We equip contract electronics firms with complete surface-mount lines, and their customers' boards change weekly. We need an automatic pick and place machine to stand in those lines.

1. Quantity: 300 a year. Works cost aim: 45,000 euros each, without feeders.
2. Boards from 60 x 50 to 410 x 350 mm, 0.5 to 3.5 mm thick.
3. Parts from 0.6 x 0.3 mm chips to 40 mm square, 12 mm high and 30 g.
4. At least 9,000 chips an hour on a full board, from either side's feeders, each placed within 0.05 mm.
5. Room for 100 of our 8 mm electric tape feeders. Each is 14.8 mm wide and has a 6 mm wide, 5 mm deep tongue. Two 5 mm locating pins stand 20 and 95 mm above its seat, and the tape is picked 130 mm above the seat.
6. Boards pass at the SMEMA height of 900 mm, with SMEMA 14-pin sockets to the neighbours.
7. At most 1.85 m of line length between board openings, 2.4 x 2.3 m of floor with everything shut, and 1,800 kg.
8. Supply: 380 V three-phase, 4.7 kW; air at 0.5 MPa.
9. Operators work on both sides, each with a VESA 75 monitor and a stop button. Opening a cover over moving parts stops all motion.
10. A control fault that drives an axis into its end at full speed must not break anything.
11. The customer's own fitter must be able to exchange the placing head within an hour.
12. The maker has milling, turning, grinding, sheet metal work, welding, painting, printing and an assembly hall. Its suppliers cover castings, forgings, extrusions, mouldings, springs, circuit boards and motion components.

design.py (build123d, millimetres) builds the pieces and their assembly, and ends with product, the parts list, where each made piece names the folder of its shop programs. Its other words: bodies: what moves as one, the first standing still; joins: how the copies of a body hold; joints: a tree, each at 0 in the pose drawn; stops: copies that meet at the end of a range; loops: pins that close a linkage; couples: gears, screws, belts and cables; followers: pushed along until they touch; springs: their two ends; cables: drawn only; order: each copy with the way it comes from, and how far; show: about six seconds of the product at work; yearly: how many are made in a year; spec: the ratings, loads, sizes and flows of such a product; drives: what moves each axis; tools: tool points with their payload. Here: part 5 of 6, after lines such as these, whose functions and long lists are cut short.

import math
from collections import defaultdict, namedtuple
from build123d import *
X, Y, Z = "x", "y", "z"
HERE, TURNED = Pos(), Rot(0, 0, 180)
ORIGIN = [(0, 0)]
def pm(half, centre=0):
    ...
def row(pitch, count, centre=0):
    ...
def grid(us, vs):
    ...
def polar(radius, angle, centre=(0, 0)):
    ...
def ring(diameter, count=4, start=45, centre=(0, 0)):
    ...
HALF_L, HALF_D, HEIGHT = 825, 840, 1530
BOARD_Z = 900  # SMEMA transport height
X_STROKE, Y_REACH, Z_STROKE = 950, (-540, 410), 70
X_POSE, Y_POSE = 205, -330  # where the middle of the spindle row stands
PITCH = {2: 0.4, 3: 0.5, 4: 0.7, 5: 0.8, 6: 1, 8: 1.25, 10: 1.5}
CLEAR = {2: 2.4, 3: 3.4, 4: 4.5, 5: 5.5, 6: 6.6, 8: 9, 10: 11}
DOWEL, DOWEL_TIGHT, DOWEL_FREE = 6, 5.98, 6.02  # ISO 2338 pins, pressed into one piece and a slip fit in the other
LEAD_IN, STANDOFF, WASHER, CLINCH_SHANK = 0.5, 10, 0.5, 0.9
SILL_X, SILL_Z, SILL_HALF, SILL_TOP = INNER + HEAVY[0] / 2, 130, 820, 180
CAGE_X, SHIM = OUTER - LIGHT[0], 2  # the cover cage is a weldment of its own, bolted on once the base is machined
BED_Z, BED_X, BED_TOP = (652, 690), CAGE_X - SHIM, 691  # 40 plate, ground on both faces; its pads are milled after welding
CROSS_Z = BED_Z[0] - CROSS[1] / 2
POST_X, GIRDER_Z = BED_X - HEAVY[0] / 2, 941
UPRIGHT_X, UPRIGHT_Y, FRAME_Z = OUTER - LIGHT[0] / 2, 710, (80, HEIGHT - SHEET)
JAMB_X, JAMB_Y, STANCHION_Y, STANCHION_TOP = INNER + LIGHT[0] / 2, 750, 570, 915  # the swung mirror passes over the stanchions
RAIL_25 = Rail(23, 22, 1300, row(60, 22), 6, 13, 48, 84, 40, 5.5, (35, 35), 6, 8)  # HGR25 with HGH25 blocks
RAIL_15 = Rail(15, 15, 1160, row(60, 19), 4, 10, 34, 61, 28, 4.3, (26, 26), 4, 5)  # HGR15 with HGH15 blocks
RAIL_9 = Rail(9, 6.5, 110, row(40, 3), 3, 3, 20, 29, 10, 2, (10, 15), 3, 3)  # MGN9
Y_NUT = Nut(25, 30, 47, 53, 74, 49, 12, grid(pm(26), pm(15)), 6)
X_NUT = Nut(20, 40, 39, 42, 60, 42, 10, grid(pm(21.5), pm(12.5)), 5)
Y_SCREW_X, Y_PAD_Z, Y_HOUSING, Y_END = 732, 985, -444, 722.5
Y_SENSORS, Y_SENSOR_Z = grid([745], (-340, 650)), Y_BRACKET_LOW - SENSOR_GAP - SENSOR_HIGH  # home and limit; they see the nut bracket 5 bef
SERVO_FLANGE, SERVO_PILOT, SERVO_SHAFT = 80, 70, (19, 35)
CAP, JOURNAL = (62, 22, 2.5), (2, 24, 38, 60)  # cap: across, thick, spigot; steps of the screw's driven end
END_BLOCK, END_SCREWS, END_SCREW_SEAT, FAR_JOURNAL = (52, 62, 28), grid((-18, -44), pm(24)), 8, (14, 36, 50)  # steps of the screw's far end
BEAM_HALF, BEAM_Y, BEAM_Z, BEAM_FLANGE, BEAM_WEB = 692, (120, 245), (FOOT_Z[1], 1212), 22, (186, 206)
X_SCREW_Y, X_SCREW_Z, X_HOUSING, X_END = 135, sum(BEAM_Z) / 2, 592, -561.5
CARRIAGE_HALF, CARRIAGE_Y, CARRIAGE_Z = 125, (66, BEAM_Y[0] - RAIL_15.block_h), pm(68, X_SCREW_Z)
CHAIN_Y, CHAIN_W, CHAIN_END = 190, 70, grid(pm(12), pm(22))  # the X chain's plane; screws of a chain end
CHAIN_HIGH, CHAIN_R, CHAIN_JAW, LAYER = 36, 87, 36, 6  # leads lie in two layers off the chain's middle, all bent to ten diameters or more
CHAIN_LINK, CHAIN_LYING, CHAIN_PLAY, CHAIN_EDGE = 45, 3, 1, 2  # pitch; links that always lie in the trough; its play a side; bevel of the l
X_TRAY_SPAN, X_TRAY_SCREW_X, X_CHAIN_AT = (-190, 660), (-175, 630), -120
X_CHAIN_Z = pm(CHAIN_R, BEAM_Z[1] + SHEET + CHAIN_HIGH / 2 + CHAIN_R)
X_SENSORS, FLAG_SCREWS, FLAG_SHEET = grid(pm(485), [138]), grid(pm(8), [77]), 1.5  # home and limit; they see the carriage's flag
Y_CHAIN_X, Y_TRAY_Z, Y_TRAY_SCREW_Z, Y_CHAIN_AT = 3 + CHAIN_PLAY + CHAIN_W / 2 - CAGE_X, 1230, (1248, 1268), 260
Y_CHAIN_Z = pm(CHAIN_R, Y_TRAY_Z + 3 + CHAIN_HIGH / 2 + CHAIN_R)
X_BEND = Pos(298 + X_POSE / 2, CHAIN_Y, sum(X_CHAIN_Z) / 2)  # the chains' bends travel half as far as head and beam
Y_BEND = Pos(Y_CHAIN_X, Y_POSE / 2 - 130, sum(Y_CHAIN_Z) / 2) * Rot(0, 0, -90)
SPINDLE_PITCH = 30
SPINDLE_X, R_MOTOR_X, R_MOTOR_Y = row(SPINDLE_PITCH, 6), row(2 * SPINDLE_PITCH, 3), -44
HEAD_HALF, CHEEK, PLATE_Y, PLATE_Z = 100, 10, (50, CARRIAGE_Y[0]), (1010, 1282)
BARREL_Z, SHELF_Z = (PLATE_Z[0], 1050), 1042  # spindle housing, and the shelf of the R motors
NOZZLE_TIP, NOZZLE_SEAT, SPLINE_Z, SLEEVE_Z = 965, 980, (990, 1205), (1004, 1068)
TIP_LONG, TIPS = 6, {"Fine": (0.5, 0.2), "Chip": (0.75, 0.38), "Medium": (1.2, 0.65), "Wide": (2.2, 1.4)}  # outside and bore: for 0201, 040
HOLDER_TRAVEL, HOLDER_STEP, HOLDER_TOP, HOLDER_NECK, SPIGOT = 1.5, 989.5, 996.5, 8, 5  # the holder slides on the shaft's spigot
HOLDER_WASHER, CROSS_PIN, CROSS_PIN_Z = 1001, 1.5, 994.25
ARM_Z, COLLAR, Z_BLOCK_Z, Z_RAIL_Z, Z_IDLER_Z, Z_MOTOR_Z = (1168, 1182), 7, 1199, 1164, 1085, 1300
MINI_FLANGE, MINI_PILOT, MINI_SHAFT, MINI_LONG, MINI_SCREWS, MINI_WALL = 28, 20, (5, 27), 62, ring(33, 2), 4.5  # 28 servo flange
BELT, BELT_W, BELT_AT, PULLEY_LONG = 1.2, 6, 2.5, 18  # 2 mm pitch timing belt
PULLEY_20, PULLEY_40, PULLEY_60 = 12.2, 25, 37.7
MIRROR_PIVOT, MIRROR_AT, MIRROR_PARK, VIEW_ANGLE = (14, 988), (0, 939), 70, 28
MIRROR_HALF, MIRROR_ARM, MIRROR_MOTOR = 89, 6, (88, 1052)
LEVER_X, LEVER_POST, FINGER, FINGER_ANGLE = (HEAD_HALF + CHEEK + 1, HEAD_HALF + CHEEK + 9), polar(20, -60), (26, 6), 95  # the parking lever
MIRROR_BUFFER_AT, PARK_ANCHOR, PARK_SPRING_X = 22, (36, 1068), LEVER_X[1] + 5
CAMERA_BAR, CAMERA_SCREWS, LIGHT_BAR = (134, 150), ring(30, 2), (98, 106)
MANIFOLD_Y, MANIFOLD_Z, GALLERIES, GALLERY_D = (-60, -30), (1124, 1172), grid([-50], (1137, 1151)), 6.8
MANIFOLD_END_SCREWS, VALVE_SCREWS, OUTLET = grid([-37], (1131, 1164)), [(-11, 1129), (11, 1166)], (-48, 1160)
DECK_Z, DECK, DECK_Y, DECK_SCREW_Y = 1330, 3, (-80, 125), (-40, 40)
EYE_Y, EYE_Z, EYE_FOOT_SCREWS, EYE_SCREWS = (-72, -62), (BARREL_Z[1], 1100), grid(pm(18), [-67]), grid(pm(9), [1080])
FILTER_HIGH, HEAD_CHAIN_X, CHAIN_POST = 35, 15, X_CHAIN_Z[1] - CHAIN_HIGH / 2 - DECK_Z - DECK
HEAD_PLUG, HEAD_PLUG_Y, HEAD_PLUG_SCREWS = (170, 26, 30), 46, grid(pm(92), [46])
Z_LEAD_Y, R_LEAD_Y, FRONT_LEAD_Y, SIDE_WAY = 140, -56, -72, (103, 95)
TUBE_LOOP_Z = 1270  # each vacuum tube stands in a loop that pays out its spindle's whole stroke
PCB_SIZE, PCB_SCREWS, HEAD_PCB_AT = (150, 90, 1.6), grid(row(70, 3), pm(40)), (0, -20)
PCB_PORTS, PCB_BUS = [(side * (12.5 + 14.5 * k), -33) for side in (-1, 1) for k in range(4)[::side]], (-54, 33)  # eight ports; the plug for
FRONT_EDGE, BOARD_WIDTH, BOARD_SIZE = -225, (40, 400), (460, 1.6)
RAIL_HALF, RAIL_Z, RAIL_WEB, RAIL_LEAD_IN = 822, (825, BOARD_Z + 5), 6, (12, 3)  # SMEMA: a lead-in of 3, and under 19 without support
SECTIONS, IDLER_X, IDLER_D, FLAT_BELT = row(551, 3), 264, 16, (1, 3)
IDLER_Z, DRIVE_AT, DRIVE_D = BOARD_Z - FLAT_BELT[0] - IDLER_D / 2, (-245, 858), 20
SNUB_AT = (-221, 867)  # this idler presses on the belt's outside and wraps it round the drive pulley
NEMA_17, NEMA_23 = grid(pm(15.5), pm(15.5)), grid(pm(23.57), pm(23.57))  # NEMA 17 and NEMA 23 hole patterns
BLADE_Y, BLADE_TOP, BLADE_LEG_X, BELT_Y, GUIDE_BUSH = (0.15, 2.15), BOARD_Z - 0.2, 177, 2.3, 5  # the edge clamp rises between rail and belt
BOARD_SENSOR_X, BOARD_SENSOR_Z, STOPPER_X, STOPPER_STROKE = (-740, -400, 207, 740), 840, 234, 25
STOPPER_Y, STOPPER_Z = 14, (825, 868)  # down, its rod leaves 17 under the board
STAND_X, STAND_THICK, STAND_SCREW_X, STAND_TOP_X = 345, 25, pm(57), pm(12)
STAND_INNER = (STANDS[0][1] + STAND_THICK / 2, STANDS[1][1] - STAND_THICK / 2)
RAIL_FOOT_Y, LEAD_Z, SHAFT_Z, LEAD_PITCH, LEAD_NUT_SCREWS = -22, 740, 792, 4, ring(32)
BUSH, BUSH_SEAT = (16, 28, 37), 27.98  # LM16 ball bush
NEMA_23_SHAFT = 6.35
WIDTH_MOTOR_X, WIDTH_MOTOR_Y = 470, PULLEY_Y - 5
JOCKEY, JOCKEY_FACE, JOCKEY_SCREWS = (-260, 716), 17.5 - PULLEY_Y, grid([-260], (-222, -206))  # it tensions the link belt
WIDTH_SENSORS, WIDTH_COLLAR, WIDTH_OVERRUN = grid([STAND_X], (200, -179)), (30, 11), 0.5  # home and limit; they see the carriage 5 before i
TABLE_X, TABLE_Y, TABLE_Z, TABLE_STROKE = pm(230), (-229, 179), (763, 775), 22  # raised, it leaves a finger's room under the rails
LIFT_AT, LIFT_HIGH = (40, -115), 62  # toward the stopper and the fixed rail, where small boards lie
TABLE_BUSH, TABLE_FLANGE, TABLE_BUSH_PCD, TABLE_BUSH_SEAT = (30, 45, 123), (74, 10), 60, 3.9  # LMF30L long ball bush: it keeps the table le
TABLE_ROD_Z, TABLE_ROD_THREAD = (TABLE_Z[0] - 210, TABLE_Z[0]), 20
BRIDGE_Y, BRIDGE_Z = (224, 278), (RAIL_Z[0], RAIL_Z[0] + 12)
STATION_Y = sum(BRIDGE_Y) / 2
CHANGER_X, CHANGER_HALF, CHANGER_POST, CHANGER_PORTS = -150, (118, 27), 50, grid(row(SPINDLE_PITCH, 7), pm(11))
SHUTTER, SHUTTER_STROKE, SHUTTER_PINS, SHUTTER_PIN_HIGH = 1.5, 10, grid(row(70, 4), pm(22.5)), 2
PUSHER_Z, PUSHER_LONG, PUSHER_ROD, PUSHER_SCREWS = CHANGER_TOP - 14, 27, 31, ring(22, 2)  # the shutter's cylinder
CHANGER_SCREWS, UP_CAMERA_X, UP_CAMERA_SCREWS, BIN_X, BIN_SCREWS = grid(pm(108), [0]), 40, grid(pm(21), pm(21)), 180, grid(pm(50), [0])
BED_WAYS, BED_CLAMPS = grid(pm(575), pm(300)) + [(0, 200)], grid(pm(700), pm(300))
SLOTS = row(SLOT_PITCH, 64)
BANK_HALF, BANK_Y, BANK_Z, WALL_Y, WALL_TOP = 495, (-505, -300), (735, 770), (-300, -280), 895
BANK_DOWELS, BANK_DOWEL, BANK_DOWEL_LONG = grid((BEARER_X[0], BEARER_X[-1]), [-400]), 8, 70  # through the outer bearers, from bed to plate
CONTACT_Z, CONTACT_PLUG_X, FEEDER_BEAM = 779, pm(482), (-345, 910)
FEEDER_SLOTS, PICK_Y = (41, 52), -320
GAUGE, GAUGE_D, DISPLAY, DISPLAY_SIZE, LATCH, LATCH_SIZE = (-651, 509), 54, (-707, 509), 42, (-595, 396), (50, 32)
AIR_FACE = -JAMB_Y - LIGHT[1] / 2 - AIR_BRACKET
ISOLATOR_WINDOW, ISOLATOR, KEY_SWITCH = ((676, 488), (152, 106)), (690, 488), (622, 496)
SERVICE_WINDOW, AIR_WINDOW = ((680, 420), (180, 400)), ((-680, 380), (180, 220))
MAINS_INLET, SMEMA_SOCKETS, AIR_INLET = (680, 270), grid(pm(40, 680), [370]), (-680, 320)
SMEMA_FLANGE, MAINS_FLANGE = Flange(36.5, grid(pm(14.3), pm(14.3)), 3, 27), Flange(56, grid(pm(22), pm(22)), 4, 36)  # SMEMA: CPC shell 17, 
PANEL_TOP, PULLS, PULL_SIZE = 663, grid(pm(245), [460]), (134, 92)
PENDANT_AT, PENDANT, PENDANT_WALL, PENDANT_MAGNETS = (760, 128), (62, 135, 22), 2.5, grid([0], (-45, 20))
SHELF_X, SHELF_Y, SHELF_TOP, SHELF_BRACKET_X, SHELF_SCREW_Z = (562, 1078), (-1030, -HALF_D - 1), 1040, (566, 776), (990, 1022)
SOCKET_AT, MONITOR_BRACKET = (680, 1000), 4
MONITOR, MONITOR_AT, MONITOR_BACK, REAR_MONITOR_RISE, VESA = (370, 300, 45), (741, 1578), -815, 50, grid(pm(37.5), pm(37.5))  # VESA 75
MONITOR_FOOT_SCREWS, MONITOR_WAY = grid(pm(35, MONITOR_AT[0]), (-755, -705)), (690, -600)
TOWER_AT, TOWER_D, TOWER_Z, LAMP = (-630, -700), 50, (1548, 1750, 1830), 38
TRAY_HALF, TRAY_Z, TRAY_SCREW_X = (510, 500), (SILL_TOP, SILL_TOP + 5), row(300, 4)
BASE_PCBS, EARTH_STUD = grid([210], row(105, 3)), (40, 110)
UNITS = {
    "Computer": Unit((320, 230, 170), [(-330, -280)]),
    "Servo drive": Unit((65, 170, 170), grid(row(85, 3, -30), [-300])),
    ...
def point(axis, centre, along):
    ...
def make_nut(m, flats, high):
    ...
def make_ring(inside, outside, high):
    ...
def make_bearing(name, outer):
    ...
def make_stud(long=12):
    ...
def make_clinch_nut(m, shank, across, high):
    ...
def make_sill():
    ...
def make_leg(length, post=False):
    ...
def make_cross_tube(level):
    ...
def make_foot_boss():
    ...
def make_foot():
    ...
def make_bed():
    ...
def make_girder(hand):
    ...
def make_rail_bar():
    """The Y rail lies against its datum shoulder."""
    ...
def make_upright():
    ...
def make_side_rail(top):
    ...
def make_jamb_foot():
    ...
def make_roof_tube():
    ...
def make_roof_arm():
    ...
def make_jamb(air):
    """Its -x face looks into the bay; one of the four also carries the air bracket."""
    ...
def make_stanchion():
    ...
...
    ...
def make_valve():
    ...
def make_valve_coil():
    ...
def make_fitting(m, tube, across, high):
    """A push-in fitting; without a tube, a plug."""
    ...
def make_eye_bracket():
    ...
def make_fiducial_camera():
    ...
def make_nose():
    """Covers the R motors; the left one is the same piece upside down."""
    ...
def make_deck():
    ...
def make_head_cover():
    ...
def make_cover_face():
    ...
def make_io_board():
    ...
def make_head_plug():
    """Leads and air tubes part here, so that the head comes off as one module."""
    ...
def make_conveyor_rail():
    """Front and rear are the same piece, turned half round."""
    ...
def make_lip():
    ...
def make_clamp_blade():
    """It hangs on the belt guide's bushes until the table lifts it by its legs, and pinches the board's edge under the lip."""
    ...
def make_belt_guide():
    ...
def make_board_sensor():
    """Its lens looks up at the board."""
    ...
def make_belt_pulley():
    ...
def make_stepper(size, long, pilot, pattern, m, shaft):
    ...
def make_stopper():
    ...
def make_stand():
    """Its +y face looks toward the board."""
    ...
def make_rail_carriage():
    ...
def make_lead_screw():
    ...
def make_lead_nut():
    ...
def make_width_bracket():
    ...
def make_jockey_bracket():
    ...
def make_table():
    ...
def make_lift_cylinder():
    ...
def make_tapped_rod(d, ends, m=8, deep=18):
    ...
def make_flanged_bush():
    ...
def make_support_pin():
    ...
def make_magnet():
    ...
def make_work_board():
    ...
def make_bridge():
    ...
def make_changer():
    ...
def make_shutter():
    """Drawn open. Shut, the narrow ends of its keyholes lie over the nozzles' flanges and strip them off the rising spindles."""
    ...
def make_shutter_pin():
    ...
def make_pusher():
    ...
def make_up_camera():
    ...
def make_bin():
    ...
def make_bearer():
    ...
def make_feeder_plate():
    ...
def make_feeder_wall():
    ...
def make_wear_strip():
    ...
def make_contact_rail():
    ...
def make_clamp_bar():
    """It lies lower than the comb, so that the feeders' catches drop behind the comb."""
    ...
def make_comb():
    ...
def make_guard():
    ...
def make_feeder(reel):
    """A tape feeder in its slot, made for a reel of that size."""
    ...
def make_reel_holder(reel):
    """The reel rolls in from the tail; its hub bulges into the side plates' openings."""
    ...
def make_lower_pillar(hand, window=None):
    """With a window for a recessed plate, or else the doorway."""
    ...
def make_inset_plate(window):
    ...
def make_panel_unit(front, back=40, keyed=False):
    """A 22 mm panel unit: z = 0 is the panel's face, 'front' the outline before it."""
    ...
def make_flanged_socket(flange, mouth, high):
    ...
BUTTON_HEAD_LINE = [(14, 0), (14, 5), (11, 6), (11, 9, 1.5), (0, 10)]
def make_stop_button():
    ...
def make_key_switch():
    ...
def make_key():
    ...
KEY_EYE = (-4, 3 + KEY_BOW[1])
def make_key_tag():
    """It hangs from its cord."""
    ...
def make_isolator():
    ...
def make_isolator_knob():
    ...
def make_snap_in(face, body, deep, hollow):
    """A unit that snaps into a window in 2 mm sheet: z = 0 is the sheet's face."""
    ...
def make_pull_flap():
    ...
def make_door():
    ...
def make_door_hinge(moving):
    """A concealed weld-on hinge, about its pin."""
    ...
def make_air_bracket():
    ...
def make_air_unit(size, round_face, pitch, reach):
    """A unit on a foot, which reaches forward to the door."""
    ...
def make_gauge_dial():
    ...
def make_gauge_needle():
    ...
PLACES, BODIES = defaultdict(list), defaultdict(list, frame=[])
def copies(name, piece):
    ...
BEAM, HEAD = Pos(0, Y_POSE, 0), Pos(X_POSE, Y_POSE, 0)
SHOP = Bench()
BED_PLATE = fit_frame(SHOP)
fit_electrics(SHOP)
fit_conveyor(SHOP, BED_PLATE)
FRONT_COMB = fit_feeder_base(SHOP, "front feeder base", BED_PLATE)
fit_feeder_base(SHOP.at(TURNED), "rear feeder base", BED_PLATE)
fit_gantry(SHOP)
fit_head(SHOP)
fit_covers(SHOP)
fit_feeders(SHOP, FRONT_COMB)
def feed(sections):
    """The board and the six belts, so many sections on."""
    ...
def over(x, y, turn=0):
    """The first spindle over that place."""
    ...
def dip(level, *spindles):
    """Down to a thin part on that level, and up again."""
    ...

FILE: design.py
SHOW = [
    {"move": {**feed(1), "stopper": STOPPER_STROKE, "shutter": SHUTTER_STROKE, **over(SLOTS[FEEDER_SLOTS[0]], PICK_Y)}, "seconds": 1},
    {"move": {"table": TABLE_STROKE - BOARD_SIZE[1] - (BOARD_Z - BLADE_TOP)}, "seconds": 0.3}, *dip(BOARD_Z, 1, 2, 3, 4, 5, 6),
    {"move": {**over(UP_CAMERA_X, STATION_Y, 90), "mirror": MIRROR_PARK}, "seconds": 0.8},
    {"move": {**over(-190, 80, 180), "mirror": 0}, "seconds": 0.6}, *dip(RAIL_Z[1], 1, 3, 5),
    {"move": over(30, -120, 90), "seconds": 0.5}, *dip(RAIL_Z[1], 2, 4, 6),
    {"move": {**over(X_POSE + SPINDLE_X[0], Y_POSE), "table": 0, "stopper": 0, "shutter": 0}, "seconds": 0.6},
    {"move": feed(2), "seconds": 1},
]


# ---- Cables and hoses
# Mains, 3 x 380 V 7 A: inlet, isolator, 16 A breaker, filter, 5 kVA transformer. From the earth bar a wire goes to its own screw
#   on the tray, on each sill and on both plates that carry mains; motors and units are earthed through their leads.
# 200 V 14 A, transformer, second breaker, terminal block: computer, vacuum pump, logic and camera supplies, and through two contactors in
#   series the three servo drives (17 A peak each; a power lead of 1.5 mm2 and an encoder lead to each X and Y motor) and the motor supply.
# 48 V 20 A, motor supply: head drive rack (ten motors, 4 A peak each; three power and two encoder leads through both chains and the head
#   connector) and stepper rack (six belt motors, 1.5 A; width motor, 2.8 A). X, Y and head motors have absolute encoders.
# 24 V 20 A, logic supply, then the fuse block: 5 A to each feeder contact rail, through two more contactors in series; 2 A to the head board,
#   to each base board and to the safety relay, 1 A to the computer's IO card and to each fan. The boards and both contact rails are commanded over the computer's bus.
#   Head board: six valves with vacuum sensors, light bar. Three base boards, one lead to a port: four board sensors, four feeder beam heads,
#   pressure switch, six reed switches, three air valves, three tower lamps. Home and limit sensors of X, Y and width go to their drives.
# 12 V 12.5 A, camera supply, through the computer: eight cameras with their lights (3 A), two monitors (4.2 A).
#   Buttons, console sockets and SMEMA go to its IO card.
# Stop: both stop buttons, four hood switches and the key switch feed the safety relay, which drops all four contactors and the dump valve;
#   the drives brake their motors, the cylinders are vented, the springs lift the spindles and park the mirror, and the computer runs on.
#   The yellow buttons reset the relay.
# Air, 0.5 MPa: inlet, regulator with pressure switch, dump valve, valve island, then lift, stopper, shutter and, at 0.5 bar, the blow-off gallery.
#   Vacuum: pump, manifold, valves, filters, swivels. A valve is shut at rest; when its vacuum is switched off it gives one timed puff.
BEND, DUCT_X, DUCT_Z = 4, 735, 480  # bend radius in diameters; the ducts beside the legs, and over the units
POWER, SIGNAL, AIR, CORD, EARTH = "#d86a1c rubber", "black rubber", "#4a90d8 plastic", "#77787c rubber", "#9ab820 rubber"
CABLES, TAKEN = [], defaultdict(int)


def lead(d, finish, *stretches, bend=BEND):
    """Through stretches (body, corners) or (body, corners, bend), each with rounded corners; between two stretches it hangs free."""
    through = []
    for body, corners, *own in stretches:
        points = [Vector(c) for k, c in enumerate(corners) if not k or (Vector(c) - Vector(corners[k - 1])).length > 0.01]
        legs = [b - a for a, b in zip(points, points[1:])]
        marks = [(points[0], legs[0])]
        for k, (corner, a, b) in enumerate(zip(points[1:], legs, legs[1:])):
            room = min(a.length / (2.05 if k else 1.05), b.length / (2.05 if k < len(legs) - 2 else 1.05))
            back = min((own[0] if own else bend) * d * math.tan(math.radians(a.get_angle(b)) / 2), room)
            marks += [(corner - a.normalized() * back, a), (corner + b.normalized() * back, b)] if back > 0.1 else []
        through += [[body, [round(v, 2) for v in at], [round(v, 4) for v in way.normalized()]] for at, way in marks + [(points[-1], legs[-1])]]
    CABLES.append({"d": d, "finish": finish, "through": through})


def fixed(d, finish, *corners):
    lead(d, finish, ("frame", corners))


def cord(d, finish, *corners):
    """It hangs in wide curves."""
    lead(d, finish, ("frame", corners), bend=100)


def placed(place, *points):
    return [tuple((place * Pos(p)).position) for p in points]


def socket(name, copy=0):
    """The next free terminal on top of a unit of the tray, or the next free port of its boards."""
    TAKEN[name, copy] += 1
    n = TAKEN[name, copy] - 1
    if name == "IO board":
        board, port = divmod(n, len(PCB_PORTS))
        return (*moved(PCB_PORTS, BASE_PCBS[board])[port], TRAY_Z[0] + STANDOFF + PCB_SIZE[2])
    if name == "IO bus":
        return (*moved([PCB_BUS], BASE_PCBS[copy])[0], TRAY_Z[0] + STANDOFF + PCB_SIZE[2])
    (wide, _, high), (x, y) = UNITS[name].size, UNITS[name].places[copy]
    columns = row(12, max(1, int(min(wide - 12, 120 if name == "Vacuum pump" else wide) / 12)))
    return (x + columns[n % len(columns)], y + (-7, 7, 0)[n // len(columns) % 3], TRAY_Z[1] + high)


def to_unit(start, name, copy=0):
    """From a place in a duct or under the bed, across and down to a unit."""
    (x0, y0, z0), (x, y, z) = start, socket(name, copy)
    return [start, *[(x0, y, z0)] * (min(abs(y - y0), abs(x - x0)) > 100), (x, y, z0), (x, y, z)]


def link(d, finish, first, second, copies=(0, 0)):
    start, end = socket(first, copies[0]), socket(second, copies[1])
    level = max(start[2], end[2], DUCT_Z - 110 * (abs(start[1] - end[1]) < 20) - 5 * d) + 5 * d
    fixed(d, finish, start, (*start[:2], level), (*end[:2], level), end)


def through_bed(start, name, copy=0):
    """From a place over the bed, down the nearest of its holes."""
    way = min(BED_WAYS, key=lambda c: math.dist(c, start[:2]))
    TAKEN[way] += 1
    x, y = polar(24 if TAKEN[way] < 11 else 12, 36 * TAKEN[way], way)
    return [start, (x, y, start[2]), *to_unit((x, y, DUCT_Z + 3 * TAKEN[way]), name, copy)]


def down_pillar(start, name):
    """From a place in an upper pillar, down between girder and jamb and along the duct."""
    sx, sy = (math.copysign(1, v) for v in start[:2])
    TAKEN[sx, sy] += 1
    rank, file = divmod(TAKEN[sx, sy] - 1, 4)
    x, y, z = sx * (585 + 7 * file), sy * (722 - 7 * rank), DUCT_Z + 8 * rank
    return [start, (x, y, start[2]), (x, y, z), (sx * (DUCT_X - 40 + 7 * file), sy * 600, z), *to_unit((sx * (DUCT_X - 40 + 7 * file), sy * 420, z), name)]


def wire_base():
    inlet, switch = (-MAINS_INLET[0], HALF_D - 42, MAINS_INLET[1]), [(ISOLATOR[0] + dx, 72 - HALF_D, ISOLATOR[1]) for dx in pm(6)]
    fixed(12, SIGNAL, inlet, (inlet[0], 720, inlet[2]), (-DUCT_X, 620, inlet[2]), (-DUCT_X, 150, inlet[2]), (-DUCT_X, 150, 610), (DUCT_X + 30, 150, 610), (DUCT_X + 30, -560, 610), (switch[1][0], -690, switch[1][2]), switch[1])
    fixed(12, SIGNAL, switch[0], (switch[0][0], -690, switch[0][2]), (DUCT_X, -580, 540), *to_unit((DUCT_X, -420, 540), "Breaker"))
    for first, second in (("Breaker", "Mains filter"), ("Mains filter", "Transformer"), ("Terminal block", "Contactor")):
        link(10, SIGNAL, first, second)
    link(10, SIGNAL, "Transformer", "Breaker", (0, 1))
    link(10, SIGNAL, "Breaker", "Terminal block", (1, 0))
    link(8, SIGNAL, "Contactor", "Contactor", (0, 1))
    link(8, SIGNAL, "Contactor", "Motor supply", (1, 0))
    for n in range(3):
        link(9, SIGNAL, "Contactor", "Servo drive", (1, n))
        link(5, CORD, "Computer", "Servo drive", (0, n))
    for name in ("Computer", "Logic supply", "Camera supply", "Vacuum pump"):
        link(8, SIGNAL, "Terminal block", name)
    for name in ("Head drive rack", "Stepper drive rack"):
        link(8, SIGNAL, "Motor supply", name)
        link(5, CORD, "Computer", name)
    link(8, SIGNAL, "Logic supply", "Fuse block")
    link(7, SIGNAL, "Camera supply", "Computer")
    for _ in PLACES["Contact rail"]:  # the feeders' 24 V, cut at each stop
        link(5, SIGNAL, "Fuse block", "Contactor", (0, 2))
        link(5, SIGNAL, "Contactor", "Contactor", (2, 3))
    link(8, AIR, "Dump valve", "Valve island")
    for first, second in (("Fuse block", "Safety relay"), ("Fuse block", "Computer"), ("Safety relay", "Dump valve"), *[("IO board", "Valve island")] * 3):
        link(4, CORD, first, second)
    for n, first in grid(range(len(BASE_PCBS)), ("Fuse block", "Computer")):
        link(4, CORD, first, "IO bus", (0, n))
    for n in range(4):
        link(4, CORD, "Safety relay", "Contactor", (0, n))
    bar, (x, y) = socket("Terminal block"), EARTH_STUD
    fixed(4, EARTH, bar, (*bar[:2], bar[2] + 25), (x, y - 55, bar[2] + 25), (x, y - 55, TRAY_Z[1] + 2.5), (x, y - 20, TRAY_Z[1] + 2.5))
    for place in PLACES["Earth lug M5"][1:]:
        barrel, (x, y, z) = placed(place, (0, -20, 2.5), (0, -60, 2.5))
        fixed(4, EARTH, barrel, (x, y, z), *to_unit((x, y, DUCT_Z - 40), "Terminal block"))
    for place in PLACES["Earth lug M4"]:
        barrel, below, (x, y, z) = placed(place, (0, -20, 2.5), (0, -45, 2.5), (40, -45, 110))
        fixed(4, EARTH, barrel, below, (x, y, z), *to_unit((x, 0.6 * y, DUCT_Z - 30), "Terminal block"))
    for place in PLACES["Fan"]:
        corner, clear = placed(place, (58, 0, 25), (58, 0, 70))
        fixed(3, SIGNAL, corner, clear, *to_unit((*clear[:2], DUCT_Z), "Fuse block"))
    for name, deep, unit in (("Key switch", 40, "Safety relay"), ("Line socket", 40, "Computer"), ("Data port", 14, "Computer")):
        for n, place in enumerate(PLACES[name]):
            back, clear = placed(place, (0, 0, -deep), (0, 0, -150))
            duct = math.copysign(DUCT_X - 25 + 6 * n, back[0])
            fixed(5, CORD, back, clear, (duct, 0.85 * clear[1], DUCT_Z + 40), *to_unit((duct, 0.6 * clear[1], DUCT_Z + 40), unit))
    inlet, gauge, display = (-AIR_INLET[0], HALF_D - 42, AIR_INLET[1]), [(GAUGE[0] + dx, AIR_FACE, GAUGE[1]) for dx in pm(4)], (DISPLAY[0], AIR_FACE, DISPLAY[1])
    fixed(8, AIR, inlet, (inlet[0], 720, inlet[2]), (DUCT_X, 620, inlet[2]), (DUCT_X, -130, inlet[2]), (DUCT_X, -130, 590), (-DUCT_X + 30, -130, 590), (-DUCT_X + 30, -570, 590), (gauge[0][0], -680, GAUGE[1]), gauge[0])
    fixed(8, AIR, gauge[1], (gauge[1][0], -660, GAUGE[1]), (-DUCT_X + 35, -570, 530), *to_unit((-DUCT_X + 35, -420, 530), "Dump valve"))
    fixed(4, AIR, (GAUGE[0], AIR_FACE, GAUGE[1] + 8), (GAUGE[0], -735, GAUGE[1] + 8), (DISPLAY[0], -735, DISPLAY[1] + 8), (DISPLAY[0], AIR_FACE, DISPLAY[1] + 8))
    fixed(4, CORD, display, *to_unit((display[0], -420, display[2]), "IO board"))


def wire_console():
    for name, unit in [(f"{colour} button", "Computer") for colour in ("Red", "Green", "White", "Grey")] + [(name, "Safety relay") for name in ("Stop button", "Yellow button")]:
        for place in PLACES[name]:
            back, clear = placed(place, (0, 0, -40), (0, 0, -110))
            fixed(4, CORD, back, *down_pillar(clear, unit))
    for place in PLACES["Hood switch"]:
        back, clear, inside = placed(place, (0, 12 - JAMB_Y, 1015), (0, -695, 1015), (math.copysign(70, place.position.X * (1 if abs(place.orientation.Z) < 90 else -1)), -695, 1015))
        fixed(4, CORD, back, clear, *down_pillar(inside, "Safety relay"))
    for x, y in ring(4, 3, centre=TOWER_AT):
        fixed(3, CORD, (x, y, HEIGHT), *down_pillar((x, y, HEIGHT - 70), "IO board"))
    for side, rise in ((HERE, 0), (TURNED, REAR_MONITOR_RISE)):
        plug, low = [(SOCKET_AT[0] + dx, -HALF_D - 2, SOCKET_AT[1]) for dx in row(7, 3)], MONITOR_AT[1] + rise - MONITOR[1] / 2
        back, clear = placed(side, (SOCKET_AT[0], 30 - HALF_D, SOCKET_AT[1] - 9), (SOCKET_AT[0], 30 - HALF_D, GIRDER_Z - 40))
        fixed(6, CORD, back, *down_pillar(clear, "Computer"))
        for start, end, sag, dx in ((630, 740, 35, -6), (760, 810, 55, 6)):
            *loop, inside = placed(side, (start, -826, low + 30), (start, -826, low - sag), (end, -812, low - sag), (end, -804, low + 20), (660 + dx, -800, 1500), (660 + dx, -800, HEIGHT + 50),
                                   (MONITOR_WAY[0] + dx, MONITOR_WAY[1], HEIGHT + 50), (MONITOR_WAY[0] + dx, MONITOR_WAY[1], HEIGHT - 70 + dx))
            lead(6, SIGNAL, ("frame", loop + down_pillar(inside, "Computer")), bend=6)
        cord(3, CORD, *placed(side, (SHELF_X[0] + 7, -880, SHELF_TOP + 8), (SHELF_X[0] - 16, -880, SHELF_TOP + 8), (SHELF_X[0] - 16, -880, 975), (plug[0][0], -880, 975), (plug[0][0], -880, plug[0][2]), plug[0]))
        cord(3, SIGNAL, *placed(side, (1037, -940, SHELF_TOP + 8), (1065, -930, SHELF_TOP + 20), (1060, -880, SHELF_TOP + 85), (980, -825, SHELF_TOP + 40), (920, -825, SHELF_TOP - 40), (840, -875, 972), (750, -875, 972), (plug[2][0], -875, plug[2][2]), plug[2]))
    eye, tag = placed(PLACES["Key"][0], (0, *KEY_EYE))[0], PLACES["Key tag"][0]
    cord(1.2, CORD, eye, *placed(PLACES["Key"][0], (9, *KEY_EYE)), *placed(tag, (6, 14, 5), (0, 0, 5), (0, 0, 0)))
    cord(1.2, CORD, eye, *placed(PLACES["Key"][0], (-9, *KEY_EYE)), *placed(tag, (-6, 14, -5), (0, 0, -5), (0, 0, 0)))
    grip = placed(PLACES["Pendant case"][0], (0, 3 - PENDANT[1] / 2, 21), (0, -20 - PENDANT[1] / 2, 21))
    cord(5, CORD, *grip, (838, -846, SHELF_TOP + 25), (838, -830, SHELF_TOP - 10), (835, -850, 900), (745, -875, 600), (800, -880, 470), (860, -880, 470), (775, -890, 620), (750, -890, 840), (SOCKET_AT[0], -890, SOCKET_AT[1]), (SOCKET_AT[0], -HALF_D - 2, SOCKET_AT[1]))


def wire_conveyor():
    lane, floor = WALL_Y[1] + 8, BED_Z[1] + 8
    for n, place in enumerate(PLACES["Belt motor"]):
        start, (x, y, z) = placed(place, (0, 27, -33), (0, 45, -33))
        drop, turn = math.copysign(min(abs(x), BED_X - 25), x), math.copysign(620 if abs(x) > 600 else 530, x)
        if n < 3:
            fixed(4, SIGNAL, start, (x, y, z), (drop, lane, z - 35), (drop, lane, floor + 5 * n), *through_bed((turn, lane, floor + 5 * n), "Stepper drive rack"))
        else:  # a loop of slack follows the rear rail
            lead(4, SIGNAL, ("width", [start, (x, y, z), (drop, y, z - 35), (drop, y, z - 45)]), ("frame", [(drop, 0, floor), (drop, -30, floor), *through_bed((turn, -30, floor), "Stepper drive rack")]))
    start, clear = placed(PLACES["Width motor"][0], (0, 34.5, -51), (0, 55, -51))
    fixed(5, SIGNAL, start, clear, *through_bed((560, clear[1], clear[2]), "Stepper drive rack"))
    for n, x in enumerate(BOARD_SENSOR_X):
        y, z = FRONT_EDGE + 10 + 3 * (n % 3 > 0), BOARD_SENSOR_Z - 6
        fixed(3, SIGNAL, (x, y, z), (x, y, 812), *through_bed((math.copysign(560, x), y, 812), "IO board"))
    for x, y in WIDTH_SENSORS:
        fixed(3, SIGNAL, (x, y - math.copysign(6, y), floor), (x, 0.8 * y, floor), *through_bed((560, 0.8 * y, floor), "Stepper drive rack"))
    for n, place in enumerate(PLACES["Feeder beam sensor"]):
        (x, y, z), = placed(place, (0, 0, 10))
        fixed(3, SIGNAL, (x, y, z - 6), (x, y, 885), (x, 1.4 * y, 885), *through_bed((math.copysign(560, x), 1.4 * y, 885), "IO board"))
    for n, (d, finish, z, unit) in enumerate(((4, AIR, 850, "Valve island"), (2.5, SIGNAL, 855, "IO board"), (2.5, SIGNAL, 860, "IO board"), (4, AIR, 865, "Valve island"))):
        x, y = STOPPER_X + 8, FRONT_EDGE + STOPPER_Y + 4
        fixed(d, finish, (x, y, z), (x + 16 + 5 * n, y, z), (x + 16 + 5 * n, y, 805 + 5 * n), *through_bed((560, y, 805 + 5 * n), unit))
    for n, z in enumerate((12, 50)):
        x, y = LIFT_AT
        fixed(6, AIR, (x + 50, y, BED_Z[1] + z), (x + 85 + 10 * n, y, BED_Z[1] + z), *through_bed((x + 85 + 10 * n, 150, BED_Z[1] + z), "Valve island"))
        fixed(2.5, SIGNAL, (x, y + 32, BED_Z[1] + z), *through_bed((x, 150, BED_Z[1] + z), "IO board"))
    for n, along in enumerate((6, 20)):
        port, (x, y, z) = placed(PLACES["Shutter cylinder"][0], (0, 24, along), (0, 44 - 5 * n, along))
        fixed(4, AIR, port, (x, y, z), *through_bed((-560, y, z), "Valve island"))
        reed, (x, y, z) = placed(PLACES["Shutter cylinder"][0], (9, 12.5, along), (9, 44 - 5 * n, along))
        fixed(2.5, SIGNAL, reed, (x, y, z), *through_bed((-560, y, z), "IO board"))
    for place, (along, unit) in grid(PLACES["Contact rail"], list(zip(CONTACT_PLUG_X, (("Computer",), ("Contactor", 3))))):
        plug, (x, y, z) = placed(place, (along, WALL_Y[1] + 4, CONTACT_Z), (along, WALL_Y[1] + 22, CONTACT_Z))
        fixed(5, SIGNAL, plug, (x, y, z), *through_bed((math.copysign(540, x), y, z), *unit))
    fixed(6, SIGNAL, (UP_CAMERA_X, STATION_Y, BRIDGE_Z[1] - 81), *through_bed((UP_CAMERA_X, STATION_Y, floor + 20), "Computer"))
    for n, place in enumerate(PLACES["Y motor"]):
        for d, finish, along, dx in ((9, POWER, 52, -6), (7, SIGNAL, 22, 6)):
            start, (x, y, z) = placed(place, (dx, 52, along - 135), (dx, 95, along - 135))
            fixed(d, finish, start, (x, y, z), (x, -762, z), *to_unit((x, -762, 570), "Servo drive", n))
        for x, y in Y_SENSORS:
            out, z, lane = 1 - 2 * n, Y_SENSOR_Z + 10, math.copysign(340, y)
            fixed(3, SIGNAL, (out * (x + 5), y, z), (out * 775, y, z), (out * 775, y - 40, z), (out * UPRIGHT_X, y - 80, z), (out * UPRIGHT_X, lane, 920), *through_bed((out * UPRIGHT_X, lane, 800), "Servo drive", n))


def wire_gantry():
    """In two layers through the Y chain to the beam, and through the X chain to the head; the X axis's own leads end on the beam."""
    outer = [(9, POWER, "Servo drive"), *[(9, POWER, "Head drive rack")] * 3, *[(9, SIGNAL, "Head drive rack")] * 2]
    inner = [(3, SIGNAL, "Servo drive"), (7, SIGNAL, "Servo drive"), (8, SIGNAL, "Computer"), (6, CORD, "Fuse block"), (8, AIR, "Valve island"), (8, AIR, "Vacuum pump")]

    def through(name, bend, side, layer):
        r = CHAIN_R + layer
        return name, placed(bend, (-5, side, -r), (r, side, -r), (r, side, r), (-5, side, r)), CHAIN_R

    runs = [("Y chain", Y_BEND, "frame", PLACES["Chain end"][1], -1), ("Y chain", Y_BEND, "beam", PLACES["Chain end"][2], 1),
            ("X chain", BEAM * X_BEND, "beam", PLACES["Chain end"][0], -1), ("X chain", BEAM * X_BEND, "head", PLACES["Chain end"][3], 1)]
    for (name, bend, body, end, level), (side, rise) in grid(runs, grid(pm(CHAIN_W / 2 - 2), pm(CHAIN_HIGH / 2 - 2.5))):  # the edges of the chains' straight runs
        lead(4, "black plastic", (body, placed(end, *[(CHAIN_JAW - x, side, CHAIN_HIGH / 2 + rise) for x in (10, 6)])), (name, placed(bend, *[(x - (level < 0) * CHAIN_LYING * CHAIN_LINK, side, level * CHAIN_R + rise) for x in (-2, 0)])))
    (left, y_sensor), (right, _) = X_SENSORS
    for layer, leads in ((LAYER, outer), (-LAYER, inner)):
        for across, (d, finish, unit) in zip(row(10, len(leads)), leads):
            x, riser, rear, low, mast = Y_CHAIN_X + across, 772 - across, 247 + layer, Y_CHAIN_Z[0] - layer, Y_CHAIN_Z[1] + layer
            frame = to_unit((x, riser, 560 + layer), unit, 2 * (unit == "Servo drive"))[::-1] + [(layer - 600, riser, 560 + layer), (layer - 600, riser, low), (x, riser, low), (x, Y_CHAIN_AT - CHAIN_JAW, low)]
            beam = [(x, CHAIN_Y - CHAIN_JAW, mast), (x, rear, mast), (x, rear, 1335 + across), (-660, rear, 1335 + across), (-540, rear, 1245 + across)]
            y_chain, lie = [("frame", frame), through("Y chain", Y_BEND, across, layer)], 1245 + across
            if unit != "Servo drive":
                side, tray, deck = 5 - across, X_CHAIN_Z[0] - layer, X_CHAIN_Z[1] + layer
                y, turn, plug = CHAIN_Y + side, -58 - side, DECK_Z + DECK + 20 + layer
                lead(d, finish, *y_chain, ("beam", placed(BEAM, *beam, (-460, rear, lie), (X_CHAIN_AT - 130, y, tray), (X_CHAIN_AT + CHAIN_JAW, y, tray))), through("X chain", BEAM * X_BEND, side, layer),
                     ("head", placed(HEAD, (HEAD_CHAIN_X + CHAIN_JAW, y, deck), (turn, y, deck), (turn, 125, deck), (turn, 80, plug), (turn, HEAD_PLUG_Y + HEAD_PLUG[1] / 2, plug))))
            elif d > 3:
                end, clear = placed(PLACES["X motor"][0], *[(0, out, (52 if d > 7 else 22) - 115) for out in (52, 110)])
                lead(d, finish, *y_chain, ("beam", placed(BEAM, *beam, (600, rear, lie), (end[0], rear, clear[2])) + [clear, end]))
            else:
                lead(d, finish, *y_chain, ("beam", placed(BEAM, *beam, (left, rear, lie), (left, y_sensor + 6, lie))))
    lead(3, SIGNAL, ("beam", placed(BEAM, (left + 5, y_sensor, BEAM_Z[1] + 10), (right - 5, y_sensor, BEAM_Z[1] + 10))))  # the right sensor is wired through the left one

def wire_head():
    def head(d, finish, *corners):
        lead(d, finish, ("head", placed(HEAD, *corners)))

    def to_plug(start):
        TAKEN["head"] += 1
        return [start, (x := row(11, 14)[-TAKEN["head"]], HEAD_PLUG_Y, start[2]), (x, HEAD_PLUG_Y, top)]

    def up_the_side(z):
        """Outside the right cheek and through the deck."""
        TAKEN["side"] += 1
        y = 4 * TAKEN["side"] - 6
        return [(116, y, z), (116, y, 1225), (116, y + 73, 1290), (SIDE_WAY[0], y + 73, 1320), (SIDE_WAY[0], y + 73, top + 20)]

    top, face, pcb = DECK_Z + DECK + HEAD_PLUG[2], HEAD_PLUG_Y + HEAD_PLUG[1] / 2, DECK_Z + STANDOFF + PCB_SIZE[2]
    ports, (bus,) = moved(PCB_PORTS, HEAD_PCB_AT), moved([PCB_BUS], HEAD_PCB_AT)
    for n, x in enumerate(SPINDLE_X):
        head(4, SIGNAL, (x, PLATE_Y[0] + MINI_LONG + 6, Z_MOTOR_Z), (x, Z_LEAD_Y, Z_MOTOR_Z), (x, Z_LEAD_Y, DECK_Z + 9), (x, face, DECK_Z + 9))
        head(2.5, SIGNAL, (x, -99, 1172), (x, -99, 1215), (x, FRONT_LEAD_Y, 1262), (x, FRONT_LEAD_Y, pcb + 25), (*ports[n + 1], pcb + 25), (*ports[n + 1], pcb))
        back, clear, out = placed(SIGHT, (x, CAMERA_BAR[1] + 41, 0), (x, CAMERA_BAR[1] + 52, 0), (116, CAMERA_BAR[1] + 52, 10 - 4 * n))
        *side, above = up_the_side(out[2])
        head(3, SIGNAL, back, clear, out, *side, *to_plug(above))
        lead(4, "clear", ("head", placed(HEAD, (x, OUTLET[0], MANIFOLD_Z[1] + FILTER_HIGH - 9), (x, OUTLET[0], TUBE_LOOP_Z - Z_STROKE / 2))), (f"Z {n + 1}", placed(HEAD, (x, -17, TUBE_LOOP_Z), (x, 0, TUBE_LOOP_Z), (x, 0, SPLINE_Z[1] + 6))))
    for x, lane in zip(R_MOTOR_X, (-SPINDLE_PITCH, *pm(2.2, SPINDLE_PITCH))):
        low = SHELF_Z - MINI_LONG - 3
        head(4, SIGNAL, (x + math.copysign(8, lane - x), R_MOTOR_Y, low), (lane, R_MOTOR_Y, low), (lane, R_LEAD_Y, 1020), (lane, R_LEAD_Y, 1078), (lane, -80, 1116), (lane, -80, 1200),
             (lane, FRONT_LEAD_Y, 1290), *to_plug((lane, FRONT_LEAD_Y, top + 25)))
    head(4, SIGNAL, (0, EYE_Y[0] - 15, 1104), (0, EYE_Y[0] - 15, 1200), (0, FRONT_LEAD_Y, 1262), *to_plug((0, FRONT_LEAD_Y, top + 25)))
    *side, above = up_the_side(1056)
    head(4, SIGNAL, (MINI_LONG + 6 - HEAD_HALF, *MIRROR_MOTOR), (30, *MIRROR_MOTOR), (30, 138, 1056), (116, 138, 1056), *side, *to_plug(above))
    *side, above = up_the_side(1050)
    (x, y, z), = placed(SIGHT, (60, sum(LIGHT_BAR) / 2, 15))
    head(3, SIGNAL, (x, y, z), (x, y, 1050), (x, 131, 1050), (116, 131, 1050), *side, above, (*ports[-1], above[2]), (*ports[-1], pcb))
    head(5, CORD, (-70, HEAD_PLUG_Y, top), (-70, HEAD_PLUG_Y, top + 22), (*bus, top + 22), (*bus, pcb))
    for n, (y, z) in enumerate(GALLERIES):
        x, way = 156 - 10 * n, SIDE_WAY[1] + 21 - 9 * n
        head(8, AIR, (HEAD_HALF + 9, y, z), (x, y, z), (x, y, 1215), (128, way - 40, 1245), (SIDE_WAY[0], way, 1275), *to_plug((SIDE_WAY[0], way, top + 32)))


wire_base()
wire_console()
wire_conveyor()
wire_gantry()
wire_head()
VACUUM_WAYS = [placed(HEAD, (HEAD_HALF - 12, *GALLERIES[0]), (SPINDLE_X[0], *GALLERIES[0])),  # along the gallery to the last valve
               placed(HEAD, (SPINDLE_X[0], 0, SPLINE_Z[0] + 1), (SPINDLE_X[0], 0, NOZZLE_TIP + TIP_LONG))]  # from the hollow shaft to the tip


S235, DC01, AL, AL_SHEET, AL_PROFILE, INOX = "mild steel S235", "steel DC01", "aluminium 6061-T6", "aluminium 5052-H32", "aluminium 6063-T6", "stainless steel 303"
WHITE, GREY, BLACK, DARK = "#d6d5cf paint", "#8d9099 paint", "#1c1c1f paint", "#3a3b3f paint"
BLACK_ANODISED, ANODISED = "#1e1e22 aluminium", "aluminium"


def made(folder, material, finish, **more):
    return {"folder": folder, "material": material, "finish": finish, **more}


def bought(name, finish, grams, material="steel", **more):
    return {"bought": name, "finish": finish, "material": material, "grams": grams, **more}


def threads(m, axis, centres, ends, male=False, pitch=None):
    return [{"male": male, "d": m, "pitch": pitch or PITCH[m], "from": point(axis, c, ends[0]), "to": point(axis, c, ends[1])} for c in centres]


def block_threads(rail):
    return threads(rail.block_m, Z, block_screws(rail), (rail.block_h, rail.block_h - rail.depth))


def locknut_threads(length):
    return [t for ends in (JOURNAL[1:3], [-length - x for x in FAR_JOURNAL[1:]]) for t in threads(15, X, ORIGIN, ends, True, 1)]


def pulley(teeth, d, bore, grams):
    return bought(f"timing pulley 2GT {teeth} teeth, bore {bore}", "aluminium", grams, "aluminium", threads=threads(3, X, [(0, 14)], (pulley_hub(d) / 2, bore / 2)))


def panel_unit(name, finish, grams):
    return bought(name, finish, grams, "PA6", threads=threads(22, Z, ORIGIN, (0, -12), True, 1))


if __name__ == "__main__":
    assembly = Compound(children=[
        *copies("Inner ring 6803", make_bearing("6803", False)),  # Inner ring 6803
        *copies("Outer ring 6803", make_bearing("6803", True)),  # Outer ring 6803
        *copies("Inner ring 686", make_bearing("686", False)),  # Inner ring 686
        *copies("Outer ring 686", make_bearing("686", True)),  # Outer ring 686
        *copies("Inner ring 6000", make_bearing("6000", False)),  # Inner ring 6000
        *copies("Outer ring 6000", make_bearing("6000", True)),  # Outer ring 6000
        *copies("Nut M4", make_nut(4, 7, 3.2)),  # Nut M4
        *copies("Lock nut M4", make_nut(4, 7, 5)),  # Lock nut M4
        *copies("Lock nut M5", make_nut(5, 8, 6.2)),  # Lock nut M5
        *copies("Washer M3", make_ring(3.2, 7, WASHER)),  # Washer M3
        *copies("Wide washer M4", make_ring(4.3, 16, 1)),  # Wide washer M4
        *copies("Toothed washer M4", make_ring(4.3, 8, WASHER)),  # Toothed washer M4
        *copies("Washer M5", make_ring(5.3, 10, 1)),  # Washer M5
        *copies("Lock nut M24", make_nut(24, 36, 12)),  # Lock nut M24
        *copies("White stud", make_stud()),  # White stud
        *copies("Grey stud", make_stud()),  # Grey stud
        *copies("Window stud", make_stud(16)),  # Window stud
        *copies("Earth stud", make_stud()),  # Earth stud
        *copies("Clinch nut M4", make_clinch_nut(4, 5.4, 7.9, 2)),  # Clinch nut M4
        *copies("Standoff M3", make_ring(3, 4.2, STANDOFF)),  # Standoff M3
        *copies("Dowel 1.5x8", make_dowel(CROSS_PIN, HOLDER_NECK)),  # Dowel 1.5x8
        *copies("Dowel 6x20", make_dowel(DOWEL, 20)),  # Dowel 6x20
        *copies("Dowel 8x70", make_dowel(BANK_DOWEL, BANK_DOWEL_LONG)),  # Dowel 8x70
        *copies("Sill", make_sill()),  # Sill
        *copies("Leg", make_leg(BED_Z[0] - SILL_TOP)),  # Leg
        *copies("Post", make_leg(GIRDER_Z - BED_TOP, post=True)),  # Post
        *copies("Cross sill", make_cross_tube(SILL_Z)),  # Cross sill
        *copies("Cross tube", make_cross_tube(CROSS_Z)),  # Cross tube
        *copies("Foot boss", make_foot_boss()),  # Foot boss
        *copies("Levelling foot", make_foot()),  # Levelling foot
        *copies("Bed", make_bed()),  # Bed
        *copies("Right girder", make_girder(1)),  # Right girder
        *copies("Left girder", make_girder(-1)),  # Left girder
        *copies("Rail bar", make_rail_bar()),  # Rail bar
        *copies("Upright", make_upright()),  # Upright
        *copies("Side rail", make_side_rail(False)),  # Side rail
        *copies("Top rail", make_side_rail(True)),  # Top rail
        *copies("Jamb foot", make_jamb_foot()),  # Jamb foot
        *copies("Cage shim", make_ring(CLEAR[6], 22, SHIM)),  # Cage shim
        *copies("Roof tube", make_roof_tube()),  # Roof tube
        *copies("Roof arm", make_roof_arm()),  # Roof arm
        *copies("Jamb", make_jamb(False)),  # Jamb
        *copies("Door jamb", make_jamb(True)),  # Door jamb
        *copies("Stanchion", make_stanchion()),  # Stanchion
        *copies("Y rail", make_rail(RAIL_25)),  # Y rail
        *copies("Y block", make_guide_block(RAIL_25)),  # Y block
        *copies("X rail", make_rail(RAIL_15)),  # X rail
        *copies("X block", make_guide_block(RAIL_15)),  # X block
        *copies("Y screw", make_ball_screw(Y_NUT, Y_END - Y_HOUSING)),  # Y screw
        *copies("Y nut", make_ball_nut(Y_NUT)),  # Y nut
        *copies("X screw", make_ball_screw(X_NUT, X_HOUSING - X_END)),  # X screw
        *copies("X nut", make_ball_nut(X_NUT)),  # X nut
        *copies("Bumper", make_bumper()),  # Bumper
        *copies("Inner ring 7202", make_bearing("7202", False)),  # Inner ring 7202
        *copies("Outer ring 7202", make_bearing("7202", True)),  # Outer ring 7202
        *copies("Drive housing", make_drive_housing()),  # Drive housing
        *copies("Bearing cap", make_bearing_cap()),  # Bearing cap
        *copies("Bearing locknut", make_screw_locknut()),  # Bearing locknut
        *copies("Coupling", make_coupling()),  # Coupling
        *copies("Y motor", make_servo(135)),  # Y motor
        *copies("Y motor shaft", make_shaft(SERVO_SHAFT[0], (-49.9, SERVO_SHAFT[1]))),  # Y motor shaft
        *copies("X motor", make_servo(115)),  # X motor
        *copies("X motor shaft", make_shaft(SERVO_SHAFT[0], (-49.9, SERVO_SHAFT[1]))),  # X motor shaft
        *copies("End block", make_end_block()),  # End block
        *copies("Home sensor", make_sensor()),  # Home sensor
        *copies("Y nut bracket", make_y_bracket()),  # Y nut bracket
        *copies("Right beam foot", make_beam_foot(1)),  # Right beam foot
        *copies("Left beam foot", make_beam_foot(-1)),  # Left beam foot
        *copies("X beam", make_beam()),  # X beam
        *copies("X nut bracket", make_x_bracket()),  # X nut bracket
        *copies("Carriage", make_carriage()),  # Carriage
        *copies("Sensor flag", make_flag()),  # Sensor flag
        *copies("Flag spacer", make_ring(3.2, 7, FLAG_Z - CARRIAGE_Z[1])),  # Flag spacer
        *copies("X chain tray", make_x_tray()),  # X chain tray
        *copies("Y chain tray", make_y_tray()),  # Y chain tray
        *copies("Chain mast", make_chain_mast()),  # Chain mast
        *copies("Chain end", make_chain_end()),  # Chain end
        *copies("X chain", make_chain()),  # X chain
        *copies("Y chain", make_chain()),  # Y chain
        *copies("Chain post", make_nut(5, 8, CHAIN_POST)),  # Chain post
        *copies("Head plate", make_head_plate()),  # Head plate
        *copies("Spindle housing", make_spindle_housing()),  # Spindle housing
        *copies("Right head cheek", make_cheek(1)),  # Right head cheek
        *copies("Left head cheek", make_cheek(-1)),  # Left head cheek
        *copies("Spline sleeve", make_sleeve()),  # Spline sleeve
        *copies("Spline shaft", make_spline_shaft()),  # Spline shaft
        *copies("Spline nut", make_spline_nut()),  # Spline nut
        *copies("Pulley 20T", make_pulley(PULLEY_20, 5)),  # Pulley 20T
        *copies("Sleeve pulley", make_pulley(PULLEY_40, 17)),  # Sleeve pulley
        *copies("Mirror pulley", make_pulley(PULLEY_60, 6)),  # Mirror pulley
        *copies("R belt", make_belt([(0, R_MOTOR_Y, PULLEY_20), (SPINDLE_PITCH / 2, 0, PULLEY_40), (-SPINDLE_PITCH / 2, 0, PULLEY_40)], BELT, BELT_W)),  # R belt
        *copies("Z belt", make_belt([(0, Z_IDLER_Z, PULLEY_20), (0, Z_MOTOR_Z, PULLEY_20)], BELT, BELT_W)),  # Z belt
        *copies("Mirror belt", make_belt([(*MIRROR_PIVOT, PULLEY_60), (*MIRROR_MOTOR, PULLEY_20)], BELT, BELT_W)),  # Mirror belt
        *copies("Head motor", make_mini_servo()),  # Head motor
        *copies("Head motor shaft", make_shaft(MINI_SHAFT[0], (-29.9, MINI_SHAFT[1]))),  # Head motor shaft
        *copies("Z idler stud", make_idler_stud(18.5, 9, 8)),  # Z idler stud
        *copies("Z idler", make_idler(PULLEY_20, 18.5, 9, 1.5)),  # Z idler
        *copies("Z rail", make_rail(RAIL_9)),  # Z rail
        *copies("Z block", make_guide_block(RAIL_9)),  # Z block
        *copies("Z slider", make_slider()),  # Z slider
        *copies("Belt clamp", make_belt_clamp()),  # Belt clamp
        *copies("Spindle collar", make_collar()),  # Spindle collar
        *copies("Return spring", make_coil(RETURN_SPRING)),  # Return spring
        *copies("Holder spring", make_coil(HOLDER_SPRING)),  # Holder spring
        *copies("Stop bar", make_stop_bar()),  # Stop bar
        *copies("Buffer", make_buffer()),  # Buffer
        *copies("Nozzle holder", make_nozzle_holder()),  # Nozzle holder
        *copies("Nozzle", make_nozzle(False)),  # Nozzle
        *copies("Large nozzle", make_nozzle(True)),  # Large nozzle
        *copies("Fine tip", make_tip("Fine")),  # Fine tip
        *copies("Chip tip", make_tip("Chip")),  # Chip tip
        *copies("Medium tip", make_tip("Medium")),  # Medium tip
        *copies("Wide tip", make_tip("Wide")),  # Wide tip
        *copies("Nozzle ring", make_o_ring()),  # Nozzle ring
        *copies("Swivel", make_swivel()),  # Swivel
        *copies("Z motor plate", make_z_plate()),  # Z motor plate
        *copies("Mirror bar", make_mirror_bar()),  # Mirror bar
        *copies("Mirror", make_mirror()),  # Mirror
        *copies("Mirror arm", make_mirror_arm()),  # Mirror arm
        *copies("Mirror shaft", make_mirror_shaft()),  # Mirror shaft
        *copies("Park lever", make_park_lever()),  # Park lever
        *copies("Lever post", make_spring_post(PARK_SPRING_X - LEVER_X[1])),  # Lever post
        *copies("Spring anchor", make_spring_post(PARK_SPRING_X - HEAD_HALF - CHEEK)),  # Spring anchor
        *copies("Park spring", make_coil(PARK_SPRING)),  # Park spring
        *copies("Camera bar", make_camera_bar()),  # Camera bar
        *copies("Head camera", make_head_camera()),  # Head camera
        *copies("Camera cover", make_camera_cover()),  # Camera cover
        *copies("Light bar", make_light_bar()),  # Light bar
        *copies("Manifold", make_manifold()),  # Manifold
        *copies("Valve", make_valve()),  # Valve
        *copies("Valve coil", make_valve_coil()),  # Valve coil
        *copies("Vacuum filter", make_fitting(5, 4, 10, FILTER_HIGH)),  # Vacuum filter
        *copies("Supply fitting", make_fitting(8, 8, 13, 18)),  # Supply fitting
        *copies("Gallery plug", make_fitting(8, 0, 13, 4)),  # Gallery plug
        *copies("Fiducial bracket", make_eye_bracket()),  # Fiducial bracket
        *copies("Fiducial camera", make_fiducial_camera()),  # Fiducial camera
        *copies("Front housing", make_nose()),  # Front housing
        *copies("Head deck", make_deck()),  # Head deck
        *copies("Head cover", make_head_cover()),  # Head cover
        *copies("Head cover face", make_cover_face()),  # Head cover face
        *copies("IO board", make_io_board()),  # IO board
        *copies("Head connector", make_head_plug()),  # Head connector
        *copies("Conveyor rail", make_conveyor_rail()),  # Conveyor rail
        *copies("Board lip", make_lip()),  # Board lip
        *copies("Clamp blade", make_clamp_blade()),  # Clamp blade
        *copies("Guide bush", make_ring(3.2, GUIDE_BUSH, BELT_Y)),  # Guide bush
        *copies("Belt guide", make_belt_guide()),  # Belt guide
        *copies("Board belt", make_belt([(*DRIVE_AT, DRIVE_D), (*SNUB_AT, -IDLER_D - 2 * FLAT_BELT[0]), (IDLER_X, IDLER_Z, IDLER_D), (-IDLER_X, IDLER_Z, IDLER_D)], *FLAT_BELT)),  # Board belt
        *copies("Belt idler stud", make_idler_stud(BELT_Y - 0.7, 4.4, RAIL_WEB)),  # Belt idler stud
        *copies("Belt idler", make_idler(IDLER_D, BELT_Y - 0.7, 4.4, 0.6)),  # Belt idler
        *copies("Belt pulley", make_belt_pulley()),  # Belt pulley
        *copies("Belt motor", make_stepper(42, 38, 22, NEMA_17, 3, 5)),  # Belt motor
        *copies("Belt motor shaft", make_shaft(5, (-24.9, 24))),  # Belt motor shaft
        *copies("Width motor", make_stepper(57, 56, 38.1, NEMA_23, 4, NEMA_23_SHAFT)),  # Width motor
        *copies("Width motor shaft", make_shaft(NEMA_23_SHAFT, (-24.9, 23))),  # Width motor shaft
        *copies("Board sensor", make_board_sensor()),  # Board sensor
        *copies("Stopper cylinder", make_stopper()),  # Stopper cylinder
        *copies("Stopper rod", make_shaft(6, (STOPPER_Z[0] + 3, STOPPER_Z[1] + 15))),  # Stopper rod
        *copies("Conveyor stand", make_stand()),  # Conveyor stand
        *copies("Rail carriage", make_rail_carriage()),  # Rail carriage
        *copies("Lead screw", make_lead_screw()),  # Lead screw
        *copies("Lead nut", make_lead_nut()),  # Lead nut
        *copies("Width shaft", make_shaft(BUSH[0] - 0.02, (STAND_INNER[0] - 18, STAND_INNER[1] + 18))),  # Width shaft
        *copies("Ball bush", make_ring(BUSH[0] + 0.04, BUSH[1], BUSH[2])),  # Ball bush
        *copies("Stop collar 16", make_ring(BUSH[0], *WIDTH_COLLAR)),  # Stop collar 16
        *copies("Lead pulley", make_pulley(PULLEY_40, 8)),  # Lead pulley
        *copies("Width pulley", make_pulley(PULLEY_20, NEMA_23_SHAFT)),  # Width pulley
        *copies("Link belt", make_belt([(-STAND_X, LEAD_Z, PULLEY_40), (*JOCKEY, PULLEY_20), (STAND_X, LEAD_Z, PULLEY_40)], BELT, BELT_W)),  # Link belt
        *copies("Width belt", make_belt([(STAND_X, LEAD_Z, PULLEY_40), (WIDTH_MOTOR_X, LEAD_Z, PULLEY_20)], BELT, BELT_W)),  # Width belt
        *copies("Width motor bracket", make_width_bracket()),  # Width motor bracket
        *copies("Jockey bracket", make_jockey_bracket()),  # Jockey bracket
        *copies("Pin table", make_table()),  # Pin table
        *copies("Lift cylinder", make_lift_cylinder()),  # Lift cylinder
        *copies("Lift rod", make_tapped_rod(20, (10, TABLE_Z[0] - BED_Z[1]))),  # Lift rod
        *copies("Table rod", make_tapped_rod(TABLE_BUSH[0] - 0.02, TABLE_ROD_Z, 10, TABLE_ROD_THREAD)),  # Table rod
        *copies("Flanged bush", make_flanged_bush()),  # Flanged bush
        *copies("Support pin", make_support_pin()),  # Support pin
        *copies("Magnet", make_magnet()),  # Magnet
        *copies("Work board", make_work_board()),  # Work board
        *copies("Station bridge", make_bridge()),  # Station bridge
        *copies("Nozzle changer", make_changer()),  # Nozzle changer
        *copies("Changer post", make_ring(6, 20, CHANGER_POST)),  # Changer post
        *copies("Shutter", make_shutter()),  # Shutter
        *copies("Shutter pin", make_shutter_pin()),  # Shutter pin
        *copies("Shutter cylinder", make_pusher()),  # Shutter cylinder
        *copies("Shutter rod", make_tapped_rod(6, (5, PUSHER_ROD), 3, 6)),  # Shutter rod
        *copies("Fixed camera", make_up_camera()),  # Fixed camera
        *copies("Reject bin", make_bin()),  # Reject bin
        *copies("Feeder bearer", make_bearer()),  # Feeder bearer
        *copies("Feeder plate", make_feeder_plate()),  # Feeder plate
        *copies("Feeder wall", make_feeder_wall()),  # Feeder wall
        *copies("Wear strip", make_wear_strip()),  # Wear strip
        *copies("Contact rail", make_contact_rail()),  # Contact rail
        *copies("Clamp bar", make_clamp_bar()),  # Clamp bar
        *copies("Clamp comb", make_comb()),  # Clamp comb
        *copies("Feeder guard", make_guard()),  # Feeder guard
        *copies("Feeder beam sensor", make_sensor()),  # Feeder beam sensor
        *copies("Small feeder", make_feeder(178)),  # Small feeder
        *copies("Small reel holder", make_reel_holder(178)),  # Small reel holder
        *copies("Large feeder", make_feeder(330)),  # Large feeder
        *copies("Large reel holder", make_reel_holder(330)),  # Large reel holder
        *copies("Door pillar", make_lower_pillar(-1)),  # Door pillar
        *copies("Isolator pillar", make_lower_pillar(1, ISOLATOR_WINDOW)),  # Isolator pillar
        *copies("Service pillar", make_lower_pillar(1, SERVICE_WINDOW)),  # Service pillar
        *copies("Air pillar", make_lower_pillar(-1, AIR_WINDOW)),  # Air pillar
        *copies("Isolator plate", make_inset_plate(ISOLATOR_WINDOW)),  # Isolator plate
        *copies("Service plate", make_inset_plate(SERVICE_WINDOW)),  # Service plate
        *copies("Air plate", make_inset_plate(AIR_WINDOW)),  # Air plate
        *copies("Panel nut", make_ring(22, 28, 5)),  # Panel nut
        *copies("Red button", make_panel_unit(BUTTON_HEAD_LINE)),  # Red button
        *copies("Green button", make_panel_unit(BUTTON_HEAD_LINE)),  # Green button
        *copies("White button", make_panel_unit(BUTTON_HEAD_LINE)),  # White button
        *copies("Yellow button", make_panel_unit(BUTTON_HEAD_LINE)),  # Yellow button
        *copies("Grey button", make_panel_unit(BUTTON_HEAD_LINE)),  # Grey button
        *copies("Stop button", make_stop_button()),  # Stop button
        *copies("Stop collar", make_ring(28, 60, 3)),  # Stop collar
        *copies("Key switch", make_key_switch()),  # Key switch
        *copies("Key", make_key()),  # Key
        *copies("Key tag", make_key_tag()),  # Key tag
        *copies("Mains inlet", make_flanged_socket(MAINS_FLANGE, 34, 30)),  # Mains inlet
        *copies("Line socket", make_flanged_socket(SMEMA_FLANGE, 23.8, 17)),  # Line socket
        *copies("Air inlet", make_panel_unit([(14, 0), (14, 6), (10, 6), (10, 24), (6, 24), (6, 8), (0, 8)])),  # Air inlet
        *copies("Console socket", make_panel_unit([(22, 0), (22, 6), (12, 6), (12, 2), (0, 2)])),  # Console socket
        *copies("Isolator", make_isolator()),  # Isolator
        *copies("Isolator knob", make_isolator_knob()),  # Isolator knob
        *copies("Flush pull", make_snap_in(PULL_SIZE, (PULL_SIZE[0] - 14, PULL_SIZE[1] - 14), 26, 4)),  # Flush pull
        *copies("Pull flap", make_pull_flap()),  # Pull flap
        *copies("Door pull", make_snap_in(LATCH_SIZE, (LATCH_SIZE[0] - 6, LATCH_SIZE[1] - 6), 16, 4)),  # Door pull
        *copies("Data port", make_snap_in((48, 18), (41.6, 11.6), 14, 4)),  # Data port
        *copies("Door", make_door()),  # Door
        *copies("Door hinge", make_door_hinge(False)),  # Door hinge
        *copies("Door hinge leaf", make_door_hinge(True)),  # Door hinge leaf
        *copies("Air bracket", make_air_bracket()),  # Air bracket
        *copies("Regulator", make_air_unit(GAUGE_D, True, 42, AIR_FACE + HALF_D + 2)),  # Regulator
        *copies("Gauge dial", make_gauge_dial()),  # Gauge dial
        *copies("Gauge needle", make_gauge_needle()),  # Gauge needle
